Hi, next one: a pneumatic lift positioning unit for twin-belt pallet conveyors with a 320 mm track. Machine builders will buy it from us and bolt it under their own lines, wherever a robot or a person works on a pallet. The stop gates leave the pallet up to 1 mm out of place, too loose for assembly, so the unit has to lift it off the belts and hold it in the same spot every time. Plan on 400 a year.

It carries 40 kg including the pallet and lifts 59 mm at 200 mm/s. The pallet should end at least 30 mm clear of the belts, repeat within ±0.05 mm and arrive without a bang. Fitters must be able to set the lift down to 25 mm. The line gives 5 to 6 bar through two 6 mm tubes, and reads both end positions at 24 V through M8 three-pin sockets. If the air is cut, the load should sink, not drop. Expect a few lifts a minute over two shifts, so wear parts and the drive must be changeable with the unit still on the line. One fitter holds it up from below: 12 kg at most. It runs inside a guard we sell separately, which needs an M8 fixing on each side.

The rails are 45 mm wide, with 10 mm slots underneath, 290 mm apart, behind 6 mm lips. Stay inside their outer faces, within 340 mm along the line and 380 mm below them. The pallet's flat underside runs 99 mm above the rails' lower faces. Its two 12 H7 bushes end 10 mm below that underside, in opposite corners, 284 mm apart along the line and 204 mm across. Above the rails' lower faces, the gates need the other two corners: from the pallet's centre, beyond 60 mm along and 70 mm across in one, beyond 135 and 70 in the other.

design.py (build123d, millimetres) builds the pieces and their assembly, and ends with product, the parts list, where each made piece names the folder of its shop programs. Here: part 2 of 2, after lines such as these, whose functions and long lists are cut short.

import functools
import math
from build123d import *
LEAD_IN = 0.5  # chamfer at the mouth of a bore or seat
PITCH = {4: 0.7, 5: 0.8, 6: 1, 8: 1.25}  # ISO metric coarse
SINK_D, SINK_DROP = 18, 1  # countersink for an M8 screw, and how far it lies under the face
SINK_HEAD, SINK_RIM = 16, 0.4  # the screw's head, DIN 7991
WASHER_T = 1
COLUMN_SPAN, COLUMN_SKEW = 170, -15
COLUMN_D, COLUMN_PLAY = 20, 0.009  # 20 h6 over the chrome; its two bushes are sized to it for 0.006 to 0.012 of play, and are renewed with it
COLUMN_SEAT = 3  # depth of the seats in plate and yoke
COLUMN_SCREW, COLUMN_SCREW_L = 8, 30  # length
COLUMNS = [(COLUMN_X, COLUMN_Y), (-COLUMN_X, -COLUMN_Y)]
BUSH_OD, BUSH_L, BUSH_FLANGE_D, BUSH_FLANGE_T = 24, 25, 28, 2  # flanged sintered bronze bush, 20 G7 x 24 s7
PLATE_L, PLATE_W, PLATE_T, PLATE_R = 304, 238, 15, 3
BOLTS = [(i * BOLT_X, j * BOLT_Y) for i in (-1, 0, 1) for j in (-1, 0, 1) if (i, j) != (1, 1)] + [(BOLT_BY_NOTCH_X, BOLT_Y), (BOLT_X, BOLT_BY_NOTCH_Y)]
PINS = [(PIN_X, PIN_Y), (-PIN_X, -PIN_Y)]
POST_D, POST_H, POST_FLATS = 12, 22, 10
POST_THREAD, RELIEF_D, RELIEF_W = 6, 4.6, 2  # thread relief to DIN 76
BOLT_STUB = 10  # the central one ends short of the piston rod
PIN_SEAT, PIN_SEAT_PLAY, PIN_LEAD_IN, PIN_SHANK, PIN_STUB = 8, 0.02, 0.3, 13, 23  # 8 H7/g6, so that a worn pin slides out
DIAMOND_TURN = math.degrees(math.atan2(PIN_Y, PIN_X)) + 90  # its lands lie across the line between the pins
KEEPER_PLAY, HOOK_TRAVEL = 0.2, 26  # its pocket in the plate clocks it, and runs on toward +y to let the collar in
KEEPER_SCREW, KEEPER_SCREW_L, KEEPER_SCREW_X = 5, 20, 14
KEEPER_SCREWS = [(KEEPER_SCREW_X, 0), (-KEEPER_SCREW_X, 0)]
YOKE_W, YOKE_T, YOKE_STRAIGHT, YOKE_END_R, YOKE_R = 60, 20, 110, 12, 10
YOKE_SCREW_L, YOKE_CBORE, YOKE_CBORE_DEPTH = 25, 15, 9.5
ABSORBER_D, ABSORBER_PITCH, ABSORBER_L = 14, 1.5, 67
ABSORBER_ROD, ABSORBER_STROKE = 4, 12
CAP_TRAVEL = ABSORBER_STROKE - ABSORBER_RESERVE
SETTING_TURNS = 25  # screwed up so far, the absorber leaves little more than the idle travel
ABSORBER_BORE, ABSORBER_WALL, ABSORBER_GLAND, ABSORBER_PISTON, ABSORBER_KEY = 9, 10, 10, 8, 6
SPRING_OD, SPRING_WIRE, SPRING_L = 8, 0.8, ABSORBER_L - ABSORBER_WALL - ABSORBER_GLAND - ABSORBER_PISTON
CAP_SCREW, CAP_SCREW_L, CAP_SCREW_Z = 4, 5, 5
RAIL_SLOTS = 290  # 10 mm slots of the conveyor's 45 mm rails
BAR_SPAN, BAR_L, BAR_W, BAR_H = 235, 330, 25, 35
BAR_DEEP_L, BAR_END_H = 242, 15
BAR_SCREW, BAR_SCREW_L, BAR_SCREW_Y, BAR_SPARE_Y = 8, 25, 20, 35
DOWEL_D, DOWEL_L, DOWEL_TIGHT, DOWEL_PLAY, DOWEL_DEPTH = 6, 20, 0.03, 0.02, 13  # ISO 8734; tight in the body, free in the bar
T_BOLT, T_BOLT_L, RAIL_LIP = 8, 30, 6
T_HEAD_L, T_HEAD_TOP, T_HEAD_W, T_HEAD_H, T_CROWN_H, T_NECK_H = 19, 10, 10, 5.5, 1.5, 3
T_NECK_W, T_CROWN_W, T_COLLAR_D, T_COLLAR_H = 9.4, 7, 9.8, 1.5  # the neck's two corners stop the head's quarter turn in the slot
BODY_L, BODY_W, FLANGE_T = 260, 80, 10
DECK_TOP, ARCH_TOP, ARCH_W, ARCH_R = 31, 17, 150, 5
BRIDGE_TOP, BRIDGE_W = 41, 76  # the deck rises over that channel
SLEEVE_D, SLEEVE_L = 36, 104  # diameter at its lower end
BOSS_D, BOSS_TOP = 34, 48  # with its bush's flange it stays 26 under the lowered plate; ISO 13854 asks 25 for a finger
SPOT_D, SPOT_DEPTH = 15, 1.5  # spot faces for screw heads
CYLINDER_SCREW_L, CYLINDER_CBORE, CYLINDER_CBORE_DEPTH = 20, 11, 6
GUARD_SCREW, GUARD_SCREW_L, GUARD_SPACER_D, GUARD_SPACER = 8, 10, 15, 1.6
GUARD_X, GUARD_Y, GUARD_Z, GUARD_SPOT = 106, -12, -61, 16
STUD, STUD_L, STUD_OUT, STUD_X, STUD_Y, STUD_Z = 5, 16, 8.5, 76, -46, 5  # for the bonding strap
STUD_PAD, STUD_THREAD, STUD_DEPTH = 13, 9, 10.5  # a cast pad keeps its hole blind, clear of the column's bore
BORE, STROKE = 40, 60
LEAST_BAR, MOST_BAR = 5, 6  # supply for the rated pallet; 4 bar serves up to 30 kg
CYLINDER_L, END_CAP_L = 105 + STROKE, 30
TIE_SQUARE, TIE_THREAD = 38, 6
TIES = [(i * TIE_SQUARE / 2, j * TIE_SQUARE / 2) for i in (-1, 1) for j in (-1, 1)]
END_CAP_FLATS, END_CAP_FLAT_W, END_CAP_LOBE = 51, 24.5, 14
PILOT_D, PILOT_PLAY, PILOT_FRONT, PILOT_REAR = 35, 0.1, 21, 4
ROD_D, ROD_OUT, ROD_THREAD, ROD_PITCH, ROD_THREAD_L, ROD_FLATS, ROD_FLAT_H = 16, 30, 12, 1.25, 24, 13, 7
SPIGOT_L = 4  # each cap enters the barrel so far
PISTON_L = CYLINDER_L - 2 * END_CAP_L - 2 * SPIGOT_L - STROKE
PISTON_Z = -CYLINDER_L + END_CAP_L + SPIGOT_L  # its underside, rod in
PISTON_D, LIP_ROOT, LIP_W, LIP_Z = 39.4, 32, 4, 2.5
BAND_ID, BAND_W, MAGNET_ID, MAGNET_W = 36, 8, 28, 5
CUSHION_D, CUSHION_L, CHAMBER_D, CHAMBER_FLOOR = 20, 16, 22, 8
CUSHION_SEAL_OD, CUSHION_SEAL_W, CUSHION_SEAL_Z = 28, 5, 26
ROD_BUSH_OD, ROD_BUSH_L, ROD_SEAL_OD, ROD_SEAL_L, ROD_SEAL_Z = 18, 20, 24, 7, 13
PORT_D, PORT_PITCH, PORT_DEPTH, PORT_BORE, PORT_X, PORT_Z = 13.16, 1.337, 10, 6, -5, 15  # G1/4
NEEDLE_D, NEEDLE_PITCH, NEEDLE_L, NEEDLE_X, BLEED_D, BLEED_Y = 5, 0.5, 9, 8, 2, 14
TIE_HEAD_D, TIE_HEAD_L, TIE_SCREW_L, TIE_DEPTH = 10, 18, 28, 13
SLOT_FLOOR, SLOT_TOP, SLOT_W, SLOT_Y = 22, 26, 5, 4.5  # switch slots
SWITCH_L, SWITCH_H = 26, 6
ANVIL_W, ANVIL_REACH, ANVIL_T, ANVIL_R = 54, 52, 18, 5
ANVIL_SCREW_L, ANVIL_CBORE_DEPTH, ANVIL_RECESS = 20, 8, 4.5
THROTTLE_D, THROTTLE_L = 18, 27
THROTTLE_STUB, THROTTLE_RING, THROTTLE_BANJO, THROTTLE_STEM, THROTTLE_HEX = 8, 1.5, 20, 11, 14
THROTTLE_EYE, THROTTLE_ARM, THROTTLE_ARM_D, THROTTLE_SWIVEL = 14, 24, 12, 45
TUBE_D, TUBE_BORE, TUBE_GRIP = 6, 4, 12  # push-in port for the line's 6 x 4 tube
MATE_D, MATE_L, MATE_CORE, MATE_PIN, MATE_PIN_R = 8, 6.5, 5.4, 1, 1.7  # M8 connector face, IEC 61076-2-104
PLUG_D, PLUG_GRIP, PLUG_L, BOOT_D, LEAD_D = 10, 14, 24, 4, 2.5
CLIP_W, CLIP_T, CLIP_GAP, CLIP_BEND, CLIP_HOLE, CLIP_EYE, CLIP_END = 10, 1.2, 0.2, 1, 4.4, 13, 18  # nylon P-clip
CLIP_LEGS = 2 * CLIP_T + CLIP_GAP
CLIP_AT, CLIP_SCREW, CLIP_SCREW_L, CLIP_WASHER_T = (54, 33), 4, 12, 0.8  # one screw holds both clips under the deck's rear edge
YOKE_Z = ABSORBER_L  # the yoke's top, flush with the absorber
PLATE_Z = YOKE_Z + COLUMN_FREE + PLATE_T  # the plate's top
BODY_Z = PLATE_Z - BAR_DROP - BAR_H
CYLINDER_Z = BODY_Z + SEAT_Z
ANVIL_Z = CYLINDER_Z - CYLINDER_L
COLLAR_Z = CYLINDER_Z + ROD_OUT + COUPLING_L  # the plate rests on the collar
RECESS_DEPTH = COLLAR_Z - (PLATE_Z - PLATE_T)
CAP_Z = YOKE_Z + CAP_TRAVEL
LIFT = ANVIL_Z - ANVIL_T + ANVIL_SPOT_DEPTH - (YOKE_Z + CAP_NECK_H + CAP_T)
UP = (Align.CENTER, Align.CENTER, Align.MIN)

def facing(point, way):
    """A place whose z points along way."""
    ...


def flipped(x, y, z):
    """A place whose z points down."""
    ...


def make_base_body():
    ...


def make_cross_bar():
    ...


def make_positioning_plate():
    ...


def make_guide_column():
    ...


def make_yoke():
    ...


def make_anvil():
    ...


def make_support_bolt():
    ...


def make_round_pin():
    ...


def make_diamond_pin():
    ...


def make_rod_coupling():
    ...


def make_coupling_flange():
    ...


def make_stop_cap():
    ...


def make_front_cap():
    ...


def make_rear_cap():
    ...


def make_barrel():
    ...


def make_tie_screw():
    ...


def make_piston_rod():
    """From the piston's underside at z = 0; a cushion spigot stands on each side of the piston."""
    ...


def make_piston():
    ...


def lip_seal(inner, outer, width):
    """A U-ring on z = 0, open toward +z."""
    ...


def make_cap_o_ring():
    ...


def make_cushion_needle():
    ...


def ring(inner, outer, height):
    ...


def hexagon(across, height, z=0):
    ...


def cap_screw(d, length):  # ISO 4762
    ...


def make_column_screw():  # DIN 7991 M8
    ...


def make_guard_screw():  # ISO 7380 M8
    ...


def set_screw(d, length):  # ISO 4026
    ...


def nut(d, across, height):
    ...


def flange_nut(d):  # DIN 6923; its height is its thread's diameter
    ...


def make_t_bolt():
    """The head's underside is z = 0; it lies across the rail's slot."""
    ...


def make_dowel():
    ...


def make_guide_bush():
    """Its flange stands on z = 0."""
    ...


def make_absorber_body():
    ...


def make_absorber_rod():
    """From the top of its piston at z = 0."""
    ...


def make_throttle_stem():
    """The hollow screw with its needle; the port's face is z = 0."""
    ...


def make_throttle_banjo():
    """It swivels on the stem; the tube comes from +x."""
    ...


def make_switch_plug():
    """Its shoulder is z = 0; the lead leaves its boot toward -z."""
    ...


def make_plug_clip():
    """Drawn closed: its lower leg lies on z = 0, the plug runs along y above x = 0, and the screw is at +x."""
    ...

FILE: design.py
def make_cylinder_switch():
    """It lies on the slot's floor at x = 0, and its lead leaves toward +z."""
    with BuildPart() as switch:
        Box(SWITCH_H, SLOT_W, SWITCH_L, align=(Align.MIN, Align.CENTER, Align.CENTER))
        with Locations(facing((SWITCH_H, 0, -SWITCH_L / 3), (1, 0, 0))):  # its clamping screw
            add(hexagon(1.5, -2), mode=Mode.SUBTRACT)
        with Locations(facing((SWITCH_H, 0, SWITCH_L / 3), (1, 0, 0))):  # its lamp
            Cylinder(1, 0.5, align=UP)
    return switch.part


if __name__ == "__main__":
    on_body, on_cylinder, on_plate = Pos(0, 0, BODY_Z), Pos(0, 0, CYLINDER_Z), Pos(0, 0, PLATE_Z)
    on_yoke = Location((0, 0, YOKE_Z), (0, 0, COLUMN_SKEW))
    on_piston = on_cylinder * Pos(0, 0, PISTON_Z)
    cap_faces = [on_cylinder, on_cylinder * flipped(0, 0, -CYLINDER_L)]
    bars = [on_body * Pos(side * BAR_SPAN / 2, 0, 0) for side in (-1, 1)]
    under_bars = [bar * flipped(0, side * BAR_SCREW_Y, SPOT_DEPTH - FLANGE_T) for bar in bars for side in (-1, 1)]
    t_bolts = [bar * Pos(0, side * RAIL_SLOTS / 2, BAR_H) for bar in bars for side in (-1, 1)]
    guards = [on_body * Rot(Z=turn) * facing((GUARD_X, GUARD_Y, GUARD_Z), (1, 0, 0)) for turn in (0, 180)]
    on_stud = on_body * facing((STUD_X, STUD_Y, STUD_Z), (0, -1, 0))
    over_ties = [on_body * Pos(x, y, BRIDGE_TOP - CYLINDER_CBORE_DEPTH) for x, y in TIES]
    under_ties = [flipped(x, y, ANVIL_Z - ANVIL_T + ANVIL_CBORE_DEPTH) for x, y in TIES]
    under_pins = [on_plate * flipped(x, y, -PLATE_T) for x, y in PINS]
    under_columns = [flipped(x, y, YOKE_Z - YOKE_T + YOKE_CBORE_DEPTH) for x, y in COLUMNS]
    port_levels, swivels = (CYLINDER_Z - PORT_Z, ANVIL_Z + PORT_Z), (-THROTTLE_SWIVEL, 90)
    ports = [Location(Plane((PORT_X, END_CAP_FLATS / 2, z), (math.cos(math.radians(turn)), 0, math.sin(math.radians(turn))), (0, 1, 0))) for z, turn in zip(port_levels, swivels)]
    under_deck = on_body * flipped(*CLIP_AT, ARCH_TOP)
    clips = [under_deck * Rot(Z=180 * n) * Pos(-CLIP_EYE, 0, n * CLIP_LEGS) for n in (0, 1)]
    plugs = [(place * Pos(0, 0, CLIP_T + PLUG_D / 2)).position + (0, PLUG_GRIP - CLIP_W / 2, 0) for place in clips]
    magnet_z = CYLINDER_Z + PISTON_Z + PISTON_L / 2

    column_screw, rail_nut, t_bolt, tie_screw = make_column_screw(), flange_nut(T_BOLT), make_t_bolt(), make_tie_screw()
    column, bush, bar, dowel, support_bolt = make_guide_column(), make_guide_bush(), make_cross_bar(), make_dowel(), make_support_bolt()
    bar_screw, cylinder_screw, anvil_screw = cap_screw(BAR_SCREW, BAR_SCREW_L), cap_screw(TIE_THREAD, CYLINDER_SCREW_L), cap_screw(TIE_THREAD, ANVIL_SCREW_L)
    keeper_screw, yoke_screw, guard_screw = cap_screw(KEEPER_SCREW, KEEPER_SCREW_L), cap_screw(COLUMN_SCREW, YOKE_SCREW_L), make_guard_screw()
    sunk = SINK_DROP + (SINK_D - SINK_HEAD) / 2 - SINK_RIM
    ribbed_m5, ribbed_m6, ribbed_m8 = ring(5.3, 9, WASHER_T), ring(6.4, 10, WASHER_T), ring(8.4, 13, WASHER_T)
    guard_spacer, pin_nut, plug, clip = ring(8.4, GUARD_SPACER_D, GUARD_SPACER), flange_nut(POST_THREAD), make_switch_plug(), make_plug_clip()
    piston_seal, cushion_seal = lip_seal(LIP_ROOT, BORE, LIP_W), lip_seal(CUSHION_D - PILOT_PLAY, CUSHION_SEAL_OD, CUSHION_SEAL_W)
    o_ring, needle, switch = make_cap_o_ring(), make_cushion_needle(), make_cylinder_switch()
    stem, banjo, throttle_ring = make_throttle_stem(), make_throttle_banjo(), ring(PORT_D, THROTTLE_D - 1, THROTTLE_RING)

    assembly = Compound(children=[
        on_body * make_base_body(),  # Base body-1
        *[on_body * Pos(x, y, 0) * end * bush for end in (Pos(0, 0, BOSS_TOP), flipped(0, 0, -SLEEVE_L)) for x, y in COLUMNS],  # Guide bush
        *[place * bar for place in bars],  # Cross bar
        *[place * Pos(0, 0, -DOWEL_L / 2) * dowel for place in bars],  # Dowel
        *[place * ribbed_m8 for place in under_bars],  # Ribbed washer M8
        *[place * Pos(0, 0, WASHER_T) * bar_screw for place in under_bars],  # Bar screw
        *[place * Pos(0, 0, RAIL_LIP) * t_bolt for place in t_bolts],  # T-bolt
        *[place * flipped(0, 0, -BAR_END_H) * rail_nut for place in t_bolts],  # Flange nut
        *[place * guard_spacer for place in guards],  # Guard spacer
        *[place * Pos(0, 0, GUARD_SPACER) * guard_screw for place in guards],  # Guard screw
        on_stud * Pos(0, 0, STUD_OUT) * set_screw(STUD, STUD_L),  # Bonding stud-1
        on_stud * ring(5.3, 10, WASHER_T),  # Stud washer-1
        on_stud * Pos(0, 0, WASHER_T) * nut(STUD, 8, 4.7),  # Stud nut-1
        on_cylinder * make_front_cap(),  # Cylinder front cap-1
        on_cylinder * Pos(0, 0, -END_CAP_L) * make_barrel(),  # Cylinder barrel-1
        Pos(0, 0, ANVIL_Z) * make_rear_cap(),  # Cylinder rear cap-1
        *[face * Pos(x, y, -TIE_HEAD_L) * tie_screw for face in cap_faces for x, y in TIES],  # Cylinder tie screw
        *[face * Pos(0, 0, -END_CAP_L - SPIGOT_L / 2) * o_ring for face in cap_faces],  # Cap O-ring
        *[face * flipped(0, 0, -CUSHION_SEAL_Z) * cushion_seal for face in cap_faces],  # Cushion seal
        *[facing((NEEDLE_X, END_CAP_FLATS / 2, z), (0, 1, 0)) * needle for z in port_levels],  # Cushion needle
        on_cylinder * Pos(0, 0, -CHAMBER_FLOOR) * ring(ROD_D + 0.06, ROD_BUSH_OD, ROD_BUSH_L),  # Rod bush-1
        on_cylinder * flipped(0, 0, ROD_SEAL_Z + ROD_SEAL_L) * lip_seal(ROD_D, ROD_SEAL_OD, ROD_SEAL_L),  # Rod seal-1
        on_piston * make_piston_rod(),  # Piston rod-1
        on_piston * make_piston(),  # Piston-1
        *[on_piston * place * piston_seal for place in (flipped(0, 0, LIP_Z + LIP_W), Pos(0, 0, PISTON_L - LIP_Z - LIP_W))],  # Piston seal
        Pos(0, 0, magnet_z - BAND_W / 2) * ring(BAND_ID, BORE - 0.06, BAND_W),  # Wear ring-1
        Pos(0, 0, magnet_z - MAGNET_W / 2) * ring(MAGNET_ID, BAND_ID, MAGNET_W),  # Piston magnet-1
        *[place * ribbed_m6 for place in over_ties + under_ties],  # Ribbed washer M6
        *[place * Pos(0, 0, WASHER_T) * cylinder_screw for place in over_ties],  # Cylinder screw
        Pos(0, 0, ANVIL_Z) * make_anvil(),  # Anvil-1
        *[place * Pos(0, 0, WASHER_T) * anvil_screw for place in under_ties],  # Anvil screw
        *[place * stem for place in ports],  # Throttle stem
        *[place * banjo for place in ports],  # Throttle banjo
        *[place * throttle_ring for place in ports],  # Throttle sealing ring
        flipped(SLOT_FLOOR, -SLOT_Y, magnet_z + LIFT) * switch,  # Cylinder switch-1
        Pos(SLOT_FLOOR, SLOT_Y, magnet_z) * switch,  # Cylinder switch-2
        *[facing(point, (0, 1, 0)) * plug for point in plugs],  # Switch plug
        *[place * clip for place in clips],  # Plug clip
        under_deck * Pos(0, 0, 2 * CLIP_LEGS) * ring(4.3, 9, CLIP_WASHER_T),  # Clip washer-1
        under_deck * Pos(0, 0, 2 * CLIP_LEGS + CLIP_WASHER_T) * cap_screw(CLIP_SCREW, CLIP_SCREW_L),  # Clip screw-1
        on_plate * make_positioning_plate(),  # Positioning plate-1
        *[on_plate * Pos(x, y, 0) * support_bolt for x, y in BOLTS],  # Support bolt
        on_plate * Pos(*PINS[0], 0) * Rot(Z=90) * make_round_pin(),  # Round pin-1
        on_plate * Pos(*PINS[1], 0) * Rot(Z=DIAMOND_TURN) * make_diamond_pin(),  # Diamond pin-1
        *[place * pin_nut for place in under_pins],  # Pin nut
        Pos(0, 0, COLLAR_Z) * make_rod_coupling(),  # Rod coupling-1
        Pos(0, 0, COLLAR_Z) * make_coupling_flange(),  # Coupling flange-1
        *[on_plate * Pos(x, y, 0) * ribbed_m5 for x, y in KEEPER_SCREWS],  # Ribbed washer M5
        *[on_plate * Pos(x, y, WASHER_T) * keeper_screw for x, y in KEEPER_SCREWS],  # Coupling screw
        *[Location((x, y, YOKE_Z - COLUMN_SEAT), (0, 0, 90)) * column for x, y in COLUMNS],  # Guide column
        *[on_plate * Pos(x, y, -sunk) * column_screw for x, y in COLUMNS],  # Column screw
        *[place * ribbed_m8 for place in under_columns],  # Ribbed washer M8
        *[place * Pos(0, 0, WASHER_T) * yoke_screw for place in under_columns],  # Yoke screw
        on_yoke * make_yoke(),  # Yoke-1
        Pos(0, 0, YOKE_Z - ABSORBER_L) * make_absorber_body(),  # Absorber body-1
        Pos(0, 0, YOKE_Z - ABSORBER_L + ABSORBER_WALL) * ring(SPRING_OD - 2 * SPRING_WIRE, SPRING_OD, SPRING_L),  # Absorber spring-1
        Pos(0, 0, YOKE_Z - ABSORBER_GLAND) * make_absorber_rod(),  # Absorber rod-1
        on_yoke * flipped(0, 0, -YOKE_T) * nut(ABSORBER_D, 21, 7),  # Absorber lock nut-1
        Pos(0, 0, CAP_Z) * make_stop_cap(),  # Stop cap-1
        facing((0, -ABSORBER_ROD / 2 - CAP_SCREW_L, CAP_Z + CAP_SCREW_Z), (0, -1, 0)) * set_screw(CAP_SCREW, CAP_SCREW_L),  # Cap set screw-1
    ])

    def copies(name, count):
        return [f"{name}-{n}" for n in range(1, count + 1)]

    def thread(male, d, pitch, start, end):
        return {"male": male, "d": d, "pitch": pitch, "from": list(start), "to": list(end)}

    def axial(male, d, pitch, z0, z1, x=0, y=0):
        return thread(male, d, pitch, (x, y, z0), (x, y, z1))

    def cap_threads(z):
        face = END_CAP_FLATS / 2
        return thread(False, PORT_D, PORT_PITCH, (PORT_X, face, z), (PORT_X, face - PORT_DEPTH, z)), thread(False, NEEDLE_D, NEEDLE_PITCH, (NEEDLE_X, face, z), (NEEDLE_X, face - NEEDLE_L, z))

    def plated(name):
        return {"bought": name, "finish": "zinc steel"}

    def unit(name, material, finish, grams, *threads):
        return {"bought": name, "material": material, "finish": finish, "grams": grams, **({"threads": list(threads)} if threads else {})}

    def thrust(bar):
        return round(0.9 * math.pi / 4 * BORE**2 * bar / 10)

    def put(names, way, travel):
        return {"put": names, "from": way, "travel": travel}

    CYLINDER = f"double-acting air cylinder {BORE} x {STROKE}, ISO 15552, magnetic piston, adjustable cushions, 754 N at 6 bar"
    ABSORBER = f"hydraulic shock absorber M{ABSORBER_D}x{ABSORBER_PITCH}, {ABSORBER_STROKE} mm stroke, spring return, 20 Nm a stroke"
    THROTTLE = "one-way flow control valve G1/4, exhaust throttle, 6 mm push-in, 10 bar"
    ABOVE, BELOW, RIGHT, LEFT, BEHIND, FRONT = [0, 0, 1], [0, 0, -1], [1, 0, 0], [-1, 0, 0], [0, 1, 0], [0, -1, 0]

    cylinder_case = ["Cylinder barrel-1", "Cylinder front cap-1", "Cylinder rear cap-1", *copies("Cylinder tie screw", 8), *copies("Cap O-ring", 2), *copies("Cushion seal", 2), *copies("Cushion needle", 2), "Rod bush-1", "Rod seal-1"]
    cylinder_rod = ["Piston rod-1", "Piston-1", *copies("Piston seal", 2), "Wear ring-1", "Piston magnet-1"]
    throttles = [[f"Throttle stem-{n}", f"Throttle banjo-{n}", f"Throttle sealing ring-{n}"] for n in (1, 2)]
    stop_thread, setting = {"type": "screw", "at": [0, 0, YOKE_Z], "axis": ABOVE, "pitch": ABSORBER_PITCH}, 360 * SETTING_TURNS
    pin_thread = axial(True, POST_THREAD, PITCH[POST_THREAD], -PIN_SHANK - RELIEF_W, -PIN_STUB)
    yoke_washers, keeper_washers = copies("Ribbed washer M8", 6)[4:], copies("Ribbed washer M5", 2)
    lead_x, boots = SLOT_FLOOR + SWITCH_H / 2, [point - (0, PLUG_L, 0) for point in plugs]
    mouths = [(place * Pos(THROTTLE_ARM - 1, 0, THROTTLE_EYE)).position for place in ports]

    product = {
        "name": "Pneumatic lift positioning unit",
        "yearly": 400,
        "part_of": "twin-belt pallet conveyor",
        "stands": False,
        "mounted": [*copies("Cross bar", 2), *copies("T-bolt", 4)],
        "pieces": {
            "Base body": {"folder": "base_body", "material": "aluminium A356", "finish": "cast aluminium", "threads": [thread(False, STUD, PITCH[STUD], (STUD_X, STUD_Y, STUD_Z), (STUD_X, STUD_Y + STUD_THREAD, STUD_Z))]},
            "Cross bar": {"folder": "cross_bar", "material": "aluminium 6061-T6", "finish": "anodised aluminium"},
            "Positioning plate": {"folder": "positioning_plate", "material": "aluminium 6061-T6", "finish": "aluminium", "threads": [axial(False, POST_THREAD, PITCH[POST_THREAD], 0, -PLATE_T if x or y else RECESS_DEPTH - PLATE_T, x, y) for x, y in BOLTS]},
            "Yoke": {"folder": "yoke", "material": "aluminium 6061-T6", "finish": "aluminium", "threads": [axial(False, ABSORBER_D, ABSORBER_PITCH, 0, -YOKE_T)]},
            "Anvil": {"folder": "anvil", "material": "aluminium 6061-T6", "finish": "aluminium"},
            "Guide column": {"folder": "guide_column", "material": "hardened shaft steel", "finish": "chrome"},
            "Support bolt": {"folder": "support_bolt", "material": "stainless steel 303", "finish": "stainless steel", "threads": [axial(True, POST_THREAD, PITCH[POST_THREAD], -RELIEF_W, -BOLT_STUB)]},
            "Round pin": {"folder": "round_pin", "material": "case-hardening steel 16MnCr5", "finish": "ground steel", "threads": [pin_thread]},
            "Diamond pin": {"folder": "diamond_pin", "material": "case-hardening steel 16MnCr5", "finish": "ground steel", "threads": [pin_thread]},
            "Rod coupling": {"folder": "rod_coupling", "material": "steel C45", "finish": "blackened steel"},
            "Coupling flange": {"folder": "coupling_flange", "material": "steel C45", "finish": "blackened steel"},
            "Stop cap": {"folder": "stop_cap", "material": "free-cutting steel 11SMnPb30", "finish": "zinc steel"},
            "Cylinder front cap": unit(CYLINDER, "aluminium", "cast aluminium", 195, *cap_threads(-PORT_Z)),
            "Cylinder rear cap": unit(CYLINDER, "aluminium", "cast aluminium", 175, *cap_threads(PORT_Z)),
            "Cylinder barrel": unit(CYLINDER, "aluminium", "anodised aluminium", 157),
            "Cylinder tie screw": unit(CYLINDER, "steel", "zinc steel", 14, axial(False, TIE_THREAD, PITCH[TIE_THREAD], TIE_HEAD_L - LEAD_IN, TIE_HEAD_L - TIE_DEPTH)),
            "Cap O-ring": unit(CYLINDER, "rubber NBR", "black rubber", 0.3),
            "Cushion seal": unit(CYLINDER, "polyurethane rubber", "green rubber", 1.5),
            "Cushion needle": unit(CYLINDER, "brass", "brass", 1.2, axial(True, NEEDLE_D, NEEDLE_PITCH, -1, 1 - NEEDLE_L)),
            "Rod bush": unit(CYLINDER, "sintered bronze", "bronze", 8),
            "Rod seal": unit(CYLINDER, "polyurethane rubber", "green rubber", 1.8),
            "Piston rod": unit(CYLINDER, "chromed steel C45", "chrome", 299, axial(True, ROD_THREAD, ROD_PITCH, ROD_OUT - PISTON_Z, ROD_OUT - PISTON_Z + ROD_THREAD_L)),
            "Piston": unit(CYLINDER, "aluminium", "aluminium", 92),
            "Piston seal": unit(CYLINDER, "polyurethane rubber", "green rubber", 1.9),
            "Wear ring": unit(CYLINDER, "acetal (POM)", "orange plastic", 2.7),
            "Piston magnet": unit(CYLINDER, "ferrite", "dark grey plastic", 7),
            "Absorber body": unit(ABSORBER, "steel", "zinc steel", 56, axial(True, ABSORBER_D, ABSORBER_PITCH, 0, ABSORBER_L)),
            "Absorber rod": unit(ABSORBER, "chromed steel", "chrome", 7),
            "Absorber spring": unit(ABSORBER, "spring steel", "steel", 1.2),
            "Throttle stem": unit(THROTTLE, "brass, nickel plated", "nickel", 24, axial(True, PORT_D, PORT_PITCH, 0, -THROTTLE_STUB)),
            "Throttle banjo": unit(THROTTLE, "PBT", "grey plastic", 7),
            "Throttle sealing ring": unit(THROTTLE, "PA6", "grey plastic", 0.2),
            "Switch plug": {**unit("cable plug M8 A, 3 pins, with swivel thread and strain-relief boot, moulded on the switch's lead, 60 V, 3 A", "PA6", "black plastic", 4, axial(True, MATE_D, 1, 0, MATE_L)), "hosted": True},  # its socket is the line's
            "Plug clip": {**unit("nylon P-clip 10 mm, 10 wide, M4, black", "PA6", "black plastic", 0.85), "flexible": True},
            "Cylinder switch": unit("magnetic cylinder sensor with LED and slot clamp, PNP, 24 V DC, 100 mA, short-circuit proof, 3-wire lead", "PA6", "black plastic", 6),
            "Guide bush": unit(f"flanged sintered bush {COLUMN_D} x {BUSH_OD} x {BUSH_L}, flange {BUSH_FLANGE_D} x {BUSH_FLANGE_T}, G7/s7", "sintered bronze SINT-A50, oil-soaked", "bronze", 25),
            "Dowel": unit("hardened dowel pin 6 m6 x 20, steel, ISO 8734", "hardened steel, 60 HRC", "ground steel", 4.4),
            "T-bolt": {**unit("hammer-head T-bolt M8x30 for a 10 mm profile slot, class 8.8", "steel, class 8.8", "zinc steel", 19, axial(True, T_BOLT, PITCH[T_BOLT], -T_NECK_H - T_COLLAR_H, -T_BOLT_L)), "hosted": True},
            "Flange nut": unit("serrated flange nut M8, class 8, zinc plated, DIN 6923", "steel, class 8", "zinc steel", 7.9, axial(False, T_BOLT, PITCH[T_BOLT], 0, 8)),
            "Guard spacer": unit("small washer M8, 8.4 x 15 x 1.6, ISO 7092", "steel", "zinc steel", 1.5),
            "Ribbed washer M5": unit("ribbed safety washer M5, 5.3 x 9 x 1", "steel", "zinc steel", 0.3),
            "Ribbed washer M6": unit("ribbed safety washer M6, 6.4 x 10 x 1", "steel", "zinc steel", 0.4),
            "Ribbed washer M8": unit("ribbed safety washer M8, 8.4 x 13 x 1", "steel", "zinc steel", 0.6),
            "Bar screw": plated(f"ISO4762 M{BAR_SCREW}x{BAR_SCREW_L}"),
            "Cylinder screw": plated(f"ISO4762 M{TIE_THREAD}x{CYLINDER_SCREW_L}"),
            "Anvil screw": plated(f"ISO4762 M{TIE_THREAD}x{ANVIL_SCREW_L}"),
            "Coupling screw": plated(f"ISO4762 M{KEEPER_SCREW}x{KEEPER_SCREW_L}"),
            "Clip screw": plated(f"ISO4762 M{CLIP_SCREW}x{CLIP_SCREW_L}"),
            "Clip washer": plated(f"ISO7089 M{CLIP_SCREW}"),
            "Yoke screw": plated(f"ISO4762 M{COLUMN_SCREW}x{YOKE_SCREW_L}"),
            "Column screw": unit(f"countersunk socket screw M{COLUMN_SCREW}x{COLUMN_SCREW_L}, class 8.8, zinc plated, DIN 7991", "steel, class 8.8", "zinc steel", 13.5, axial(True, COLUMN_SCREW, PITCH[COLUMN_SCREW], (COLUMN_SCREW - SINK_HEAD) / 2 - SINK_RIM, -COLUMN_SCREW_L)),
            "Guard screw": plated(f"ISO7380 M{GUARD_SCREW}x{GUARD_SCREW_L}"),
            "Bonding stud": plated(f"ISO4026 M{STUD}x{STUD_L}"),
            "Cap set screw": plated(f"ISO4026 M{CAP_SCREW}x{CAP_SCREW_L}"),
            "Stud washer": unit("ribbed contact washer M5, 5.3 x 10 x 1", "steel", "zinc steel", 0.4),
            "Stud nut": plated(f"ISO4032 M{STUD}"),
            "Pin nut": unit("serrated flange nut M6, class 8, zinc plated, DIN 6923", "steel, class 8", "zinc steel", 3.8, axial(False, POST_THREAD, PITCH[POST_THREAD], 0, 6)),
            "Absorber lock nut": plated(f"ISO4035 M{ABSORBER_D}x{ABSORBER_PITCH}"),
        },
        "bodies": {
            "base": ["Base body-1"],
            "carriage": [
                "Positioning plate-1", *copies("Support bolt", len(BOLTS)), "Round pin-1", "Diamond pin-1", *copies("Pin nut", 2),
                *cylinder_rod, "Rod coupling-1", "Coupling flange-1", *keeper_washers, *copies("Coupling screw", 2),
                *copies("Guide column", 2), *copies("Column screw", 2), "Yoke-1", *yoke_washers, *copies("Yoke screw", 2),
            ],
            "lock nut": ["Absorber lock nut-1"],
            "stop screw": ["Absorber body-1", "Absorber spring-1"],
            "plunger": ["Absorber rod-1", "Stop cap-1", "Cap set screw-1"],
        },
        # Tightening: pin nuts 8 Nm, which puts 130 MPa under the pins' shoulders, while the diamond's tang keeps it from turning; support bolts 4 Nm; rod coupling, column and yoke screws 20 Nm.
        # Support bolts, rod coupling, column screws, guard screws and the cap's set screw take medium threadlocker, the bonding stud a permanent one; only their threads are listed
        "joins": [
            *[[name, "Base body-1", "press"] for name in copies("Guide bush", 4)],  # each pair is then sized in line, with the piloted mandrel that suits its column; drawn as sized
            *[[name, "Base body-1", "press"] for name in copies("Dowel", 2)],
            ["Rod bush-1", "Cylinder front cap-1", "press"],
            *[[name, "Cylinder barrel-1", "clamp"] for name in copies("Cylinder switch", 2)],
            *[[f"Switch plug-{n}", f"Plug clip-{n}", "clamp"] for n in (1, 2)],
        ],
        # Throttles, cushion needles and switches are also set by hand, and are drawn as set
        # The lift's range is that of the longest setting. Cap and anvil close with the full thrust: the unit runs only inside its guard, which is sold apart.
        "joints": [
            {"name": "lift", "type": "slide", "on": "base", "moves": "carriage", "at": [0, 0, CYLINDER_Z], "axis": ABOVE, "range": [0, LIFT]},
            {"name": "stroke setting", "on": "carriage", "moves": "stop screw", **stop_thread, "range": [0, setting], "after": {"stroke lock": -setting}, "holds_by": ["Absorber lock nut-1", "Yoke-1"]},
            {"name": "stroke lock", "on": "stop screw", "moves": "lock nut", **stop_thread, "range": [-360 * math.ceil((ABSORBER_L - YOKE_T) / ABSORBER_PITCH), 0], "comes_out": True, "holds_by": ["Absorber lock nut-1", "Yoke-1"]},
            {"name": "absorber", "type": "slide", "on": "stop screw", "moves": "plunger", "at": [0, 0, YOKE_Z], "axis": ABOVE, "range": [-CAP_TRAVEL, 0]},
        ],
        "stops": [
            {"joint": "lift", "at": 0, "between": ["Piston-1", "Cylinder rear cap-1"]},
            {"joint": "lift", "at": LIFT, "between": ["Stop cap-1", "Anvil-1"]},
            {"joint": "stroke lock", "at": 0, "between": ["Absorber lock nut-1", "Yoke-1"]},
            {"joint": "absorber", "at": -CAP_TRAVEL, "between": ["Stop cap-1", "Absorber body-1"]},
            {"joint": "absorber", "at": 0, "between": ["Absorber rod-1", "Absorber body-1"]},
        ],
        "followers": [{"joint": "absorber", "between": ["Stop cap-1", "Anvil-1"], "toward": 1}],
        "springs": [{"copy": "Absorber spring-1", "from": ["stop screw", [0, 0, ABSORBER_WALL]], "to": ["plunger", [0, 0, ABSORBER_WALL + SPRING_L]]}],
        # Rated at 5 bar and peak at 6, each less a tenth for the seals. Pallet and carriage weigh 447 N; bushes and the absorber's spring take about 50 N more.
        "drives": [{"joint": "lift", "by": ["Cylinder barrel-1", "Piston rod-1"], "rated": thrust(LEAST_BAR), "peak": thrust(MOST_BAR), "speed": 200}],
        "tools": [{"on": "Positioning plate-1", "at": [0, 0, PLATE_Z + POST_H], "payload_kg": 40}],
        "carries": [{"on": copies("Support bolt", len(BOLTS)), "newtons": 500}],
        # Air, 5 to 6 bar: the line's soft-start and dump valve > its pressure switch, set to 5 bar > its 5/2 valve, sprung to "lower" > two 6 mm tubes.
        #   Throttle banjo-2 > rear cap lifts; Throttle banjo-1 > front cap lowers. Both throttles meter the exhaust, so the rod side must be full before a lift:
        #   the emergency stop drops both valves and the carriage sinks; on restart the soft start fills the rod side, and the controller
        #   lifts only when the pressure switch and Cylinder switch-2 are both made.
        # 24 V DC, 0.1 A a switch, fused in the line's controller; pin 1 is +24 V, pin 3 is 0 V, pin 4 goes to a controller input:
        #   Cylinder switch-1 (raised) > first lead > Switch plug-1; Cylinder switch-2 (lowered) > second lead > Switch plug-2. The line's M8 sockets screw onto these from behind.
        # The first lead hangs in a loop, so that its switch can slide down as the stroke is shortened.
        # The bonding stud takes the strap to the conveyor's frame. There is no brake, and no lead crosses the joint.
        "cables": [
            {"d": LEAD_D, "finish": "black rubber", "through": [
                ["base", [lead_x, -SLOT_Y, magnet_z + LIFT - SWITCH_L / 2], BELOW], ["base", [36, -2, magnet_z + 14], [1, 0.4, 0]], ["base", [45, 3, magnet_z + 34], ABOVE],
                ["base", list(boots[0] - (0, 13, 15)), ABOVE], ["base", list(boots[0]), BEHIND],
            ]},
            {"d": LEAD_D, "finish": "black rubber", "through": [
                ["base", [lead_x, SLOT_Y, magnet_z + SWITCH_L / 2], ABOVE], ["base", [34, 11, magnet_z + 38], [0.6, 0.3, 1]], ["base", [55, 11, magnet_z + 62], [1, -0.3, 1]],
                ["base", list(boots[1] - (0, 13, 13)), ABOVE], ["base", list(boots[1]), BEHIND],
            ]},
        ],
        "order": [
            {"put": ["Base body-1"]},
            put(["Guide bush-1", "Guide bush-2"], ABOVE, 30),
            put(["Guide bush-3", "Guide bush-4"], BELOW, 30),
            put(copies("Dowel", 2), ABOVE, 45),
            put(copies("Cross bar", 2), ABOVE, 40),
            put(copies("Ribbed washer M8", 4), BELOW, 15),
            put(copies("Bar screw", 4), BELOW, 40),
            {"group": "drive", "steps": [
                {"put": cylinder_case + cylinder_rod},
                put(["Rod coupling-1"], ABOVE, 30),
                put(["Anvil-1"], BELOW, 20),
                put(copies("Ribbed washer M6", 8)[4:], BELOW, 15),
                put(copies("Anvil screw", 4), BELOW, 35),
                put(throttles[0], BEHIND, 20),
                put(throttles[1], BEHIND, 20),
                put(copies("Cylinder switch", 2), RIGHT, 10),  # each comes with its lead and plug; the plugs go in further down
            ]},
            put(["@drive"], BELOW, 190),
            put(copies("Ribbed washer M6", 4), ABOVE, 30),
            put(copies("Cylinder screw", 4), ABOVE, 40),
            {"group": "plugs", "steps": [
                {"put": ["Plug clip-1"]},
                put(["Plug clip-2"], BELOW, 15),
                put(copies("Switch plug", 2), FRONT, 25),
            ]},
            put(["@plugs"], BELOW, 30),
            put(["Clip washer-1"], BELOW, 15),
            put(["Clip screw-1"], BELOW, 25),
            {"group": "table", "steps": [
                {"put": ["Positioning plate-1"]},
                put(["Round pin-1", "Diamond pin-1"], ABOVE, 30),
                put(copies("Pin nut", 2), BELOW, 15),
                put(copies("Support bolt", len(BOLTS)), ABOVE, 20),
                put(["Coupling flange-1"], BELOW, 15),
                put(keeper_washers, ABOVE, 30),
                put(copies("Coupling screw", 2), ABOVE, 30),
            ]},
            {"put": ["@table"], "path": [[0, -HOOK_TRAVEL, 0], [0, 0, 40]]},  # it is lowered beside the collar, and hooked on
            put(copies("Guide column", 2), BELOW, 200),
            put(copies("Column screw", 2), ABOVE, 35),  # tightened with the carriage lowered
            {"group": "stop", "steps": [
                {"put": ["Yoke-1"]},
                put(["Absorber body-1", "Absorber rod-1", "Absorber spring-1"], BELOW, 50),
                put(["Absorber lock nut-1"], BELOW, 50),
                put(["Stop cap-1"], ABOVE, 15),
                put(["Cap set screw-1"], FRONT, 15),
            ]},
            put(["@stop"], BELOW, 45),
            put(yoke_washers, BELOW, 15),
            put(copies("Yoke screw", 2), BELOW, 40),  # tightened with the carriage raised, so that the lower bushes place the floating column
            put(["Bonding stud-1"], FRONT, 20),
            put(["Stud washer-1"], FRONT, 15),
            put(["Stud nut-1"], FRONT, 15),
            put(["Guard spacer-1"], RIGHT, 10),
            put(["Guard screw-1"], RIGHT, 20),
            put(["Guard spacer-2"], LEFT, 10),
            put(["Guard screw-2"], LEFT, 20),
            put(copies("T-bolt", 4), ABOVE, 35),
            put(copies("Flange nut", 4), BELOW, 25),
        ],
        "show": [
            {"move": {"lift": LIFT - CAP_TRAVEL}, "seconds": 1.2},
            {"move": {"lift": LIFT}, "seconds": 0.8},
            {"move": {"lift": LIFT}, "seconds": 1.2},
            {"move": {"lift": 0}, "seconds": 1.4},
            {"move": {"lift": LIFT}, "seconds": 0.9},
            {"move": {"lift": 0}, "seconds": 0.9},
        ],
        "spec": {
            "size": [PLATE_L, BAR_L, PLATE_Z + POST_H],
            "grams": 10000,
            "volts": 24,
            "loads": [{"in": "Cylinder barrel-1", "bar": MOST_BAR}],
            "mates": [["Cylinder front cap-1", "G1/4"], ["Cylinder rear cap-1", "G1/4"]],
            "flows": [
                {"of": "air", "bar": MOST_BAR, "in": list(mouth), "out": [chamber, 0, port], "bore": TUBE_BORE - 1}
                for mouth, port, chamber in zip(mouths, port_levels, (-(CHAMBER_D + ROD_D) / 4, 0))
            ],
            "work": [{"drive": "lift", "by": "fluid", "out": "lift", "travel": LIFT, "newtons": 450, "rated": thrust(LEAST_BAR)}],  # pallet and carriage, at the least pressure
        },
    }
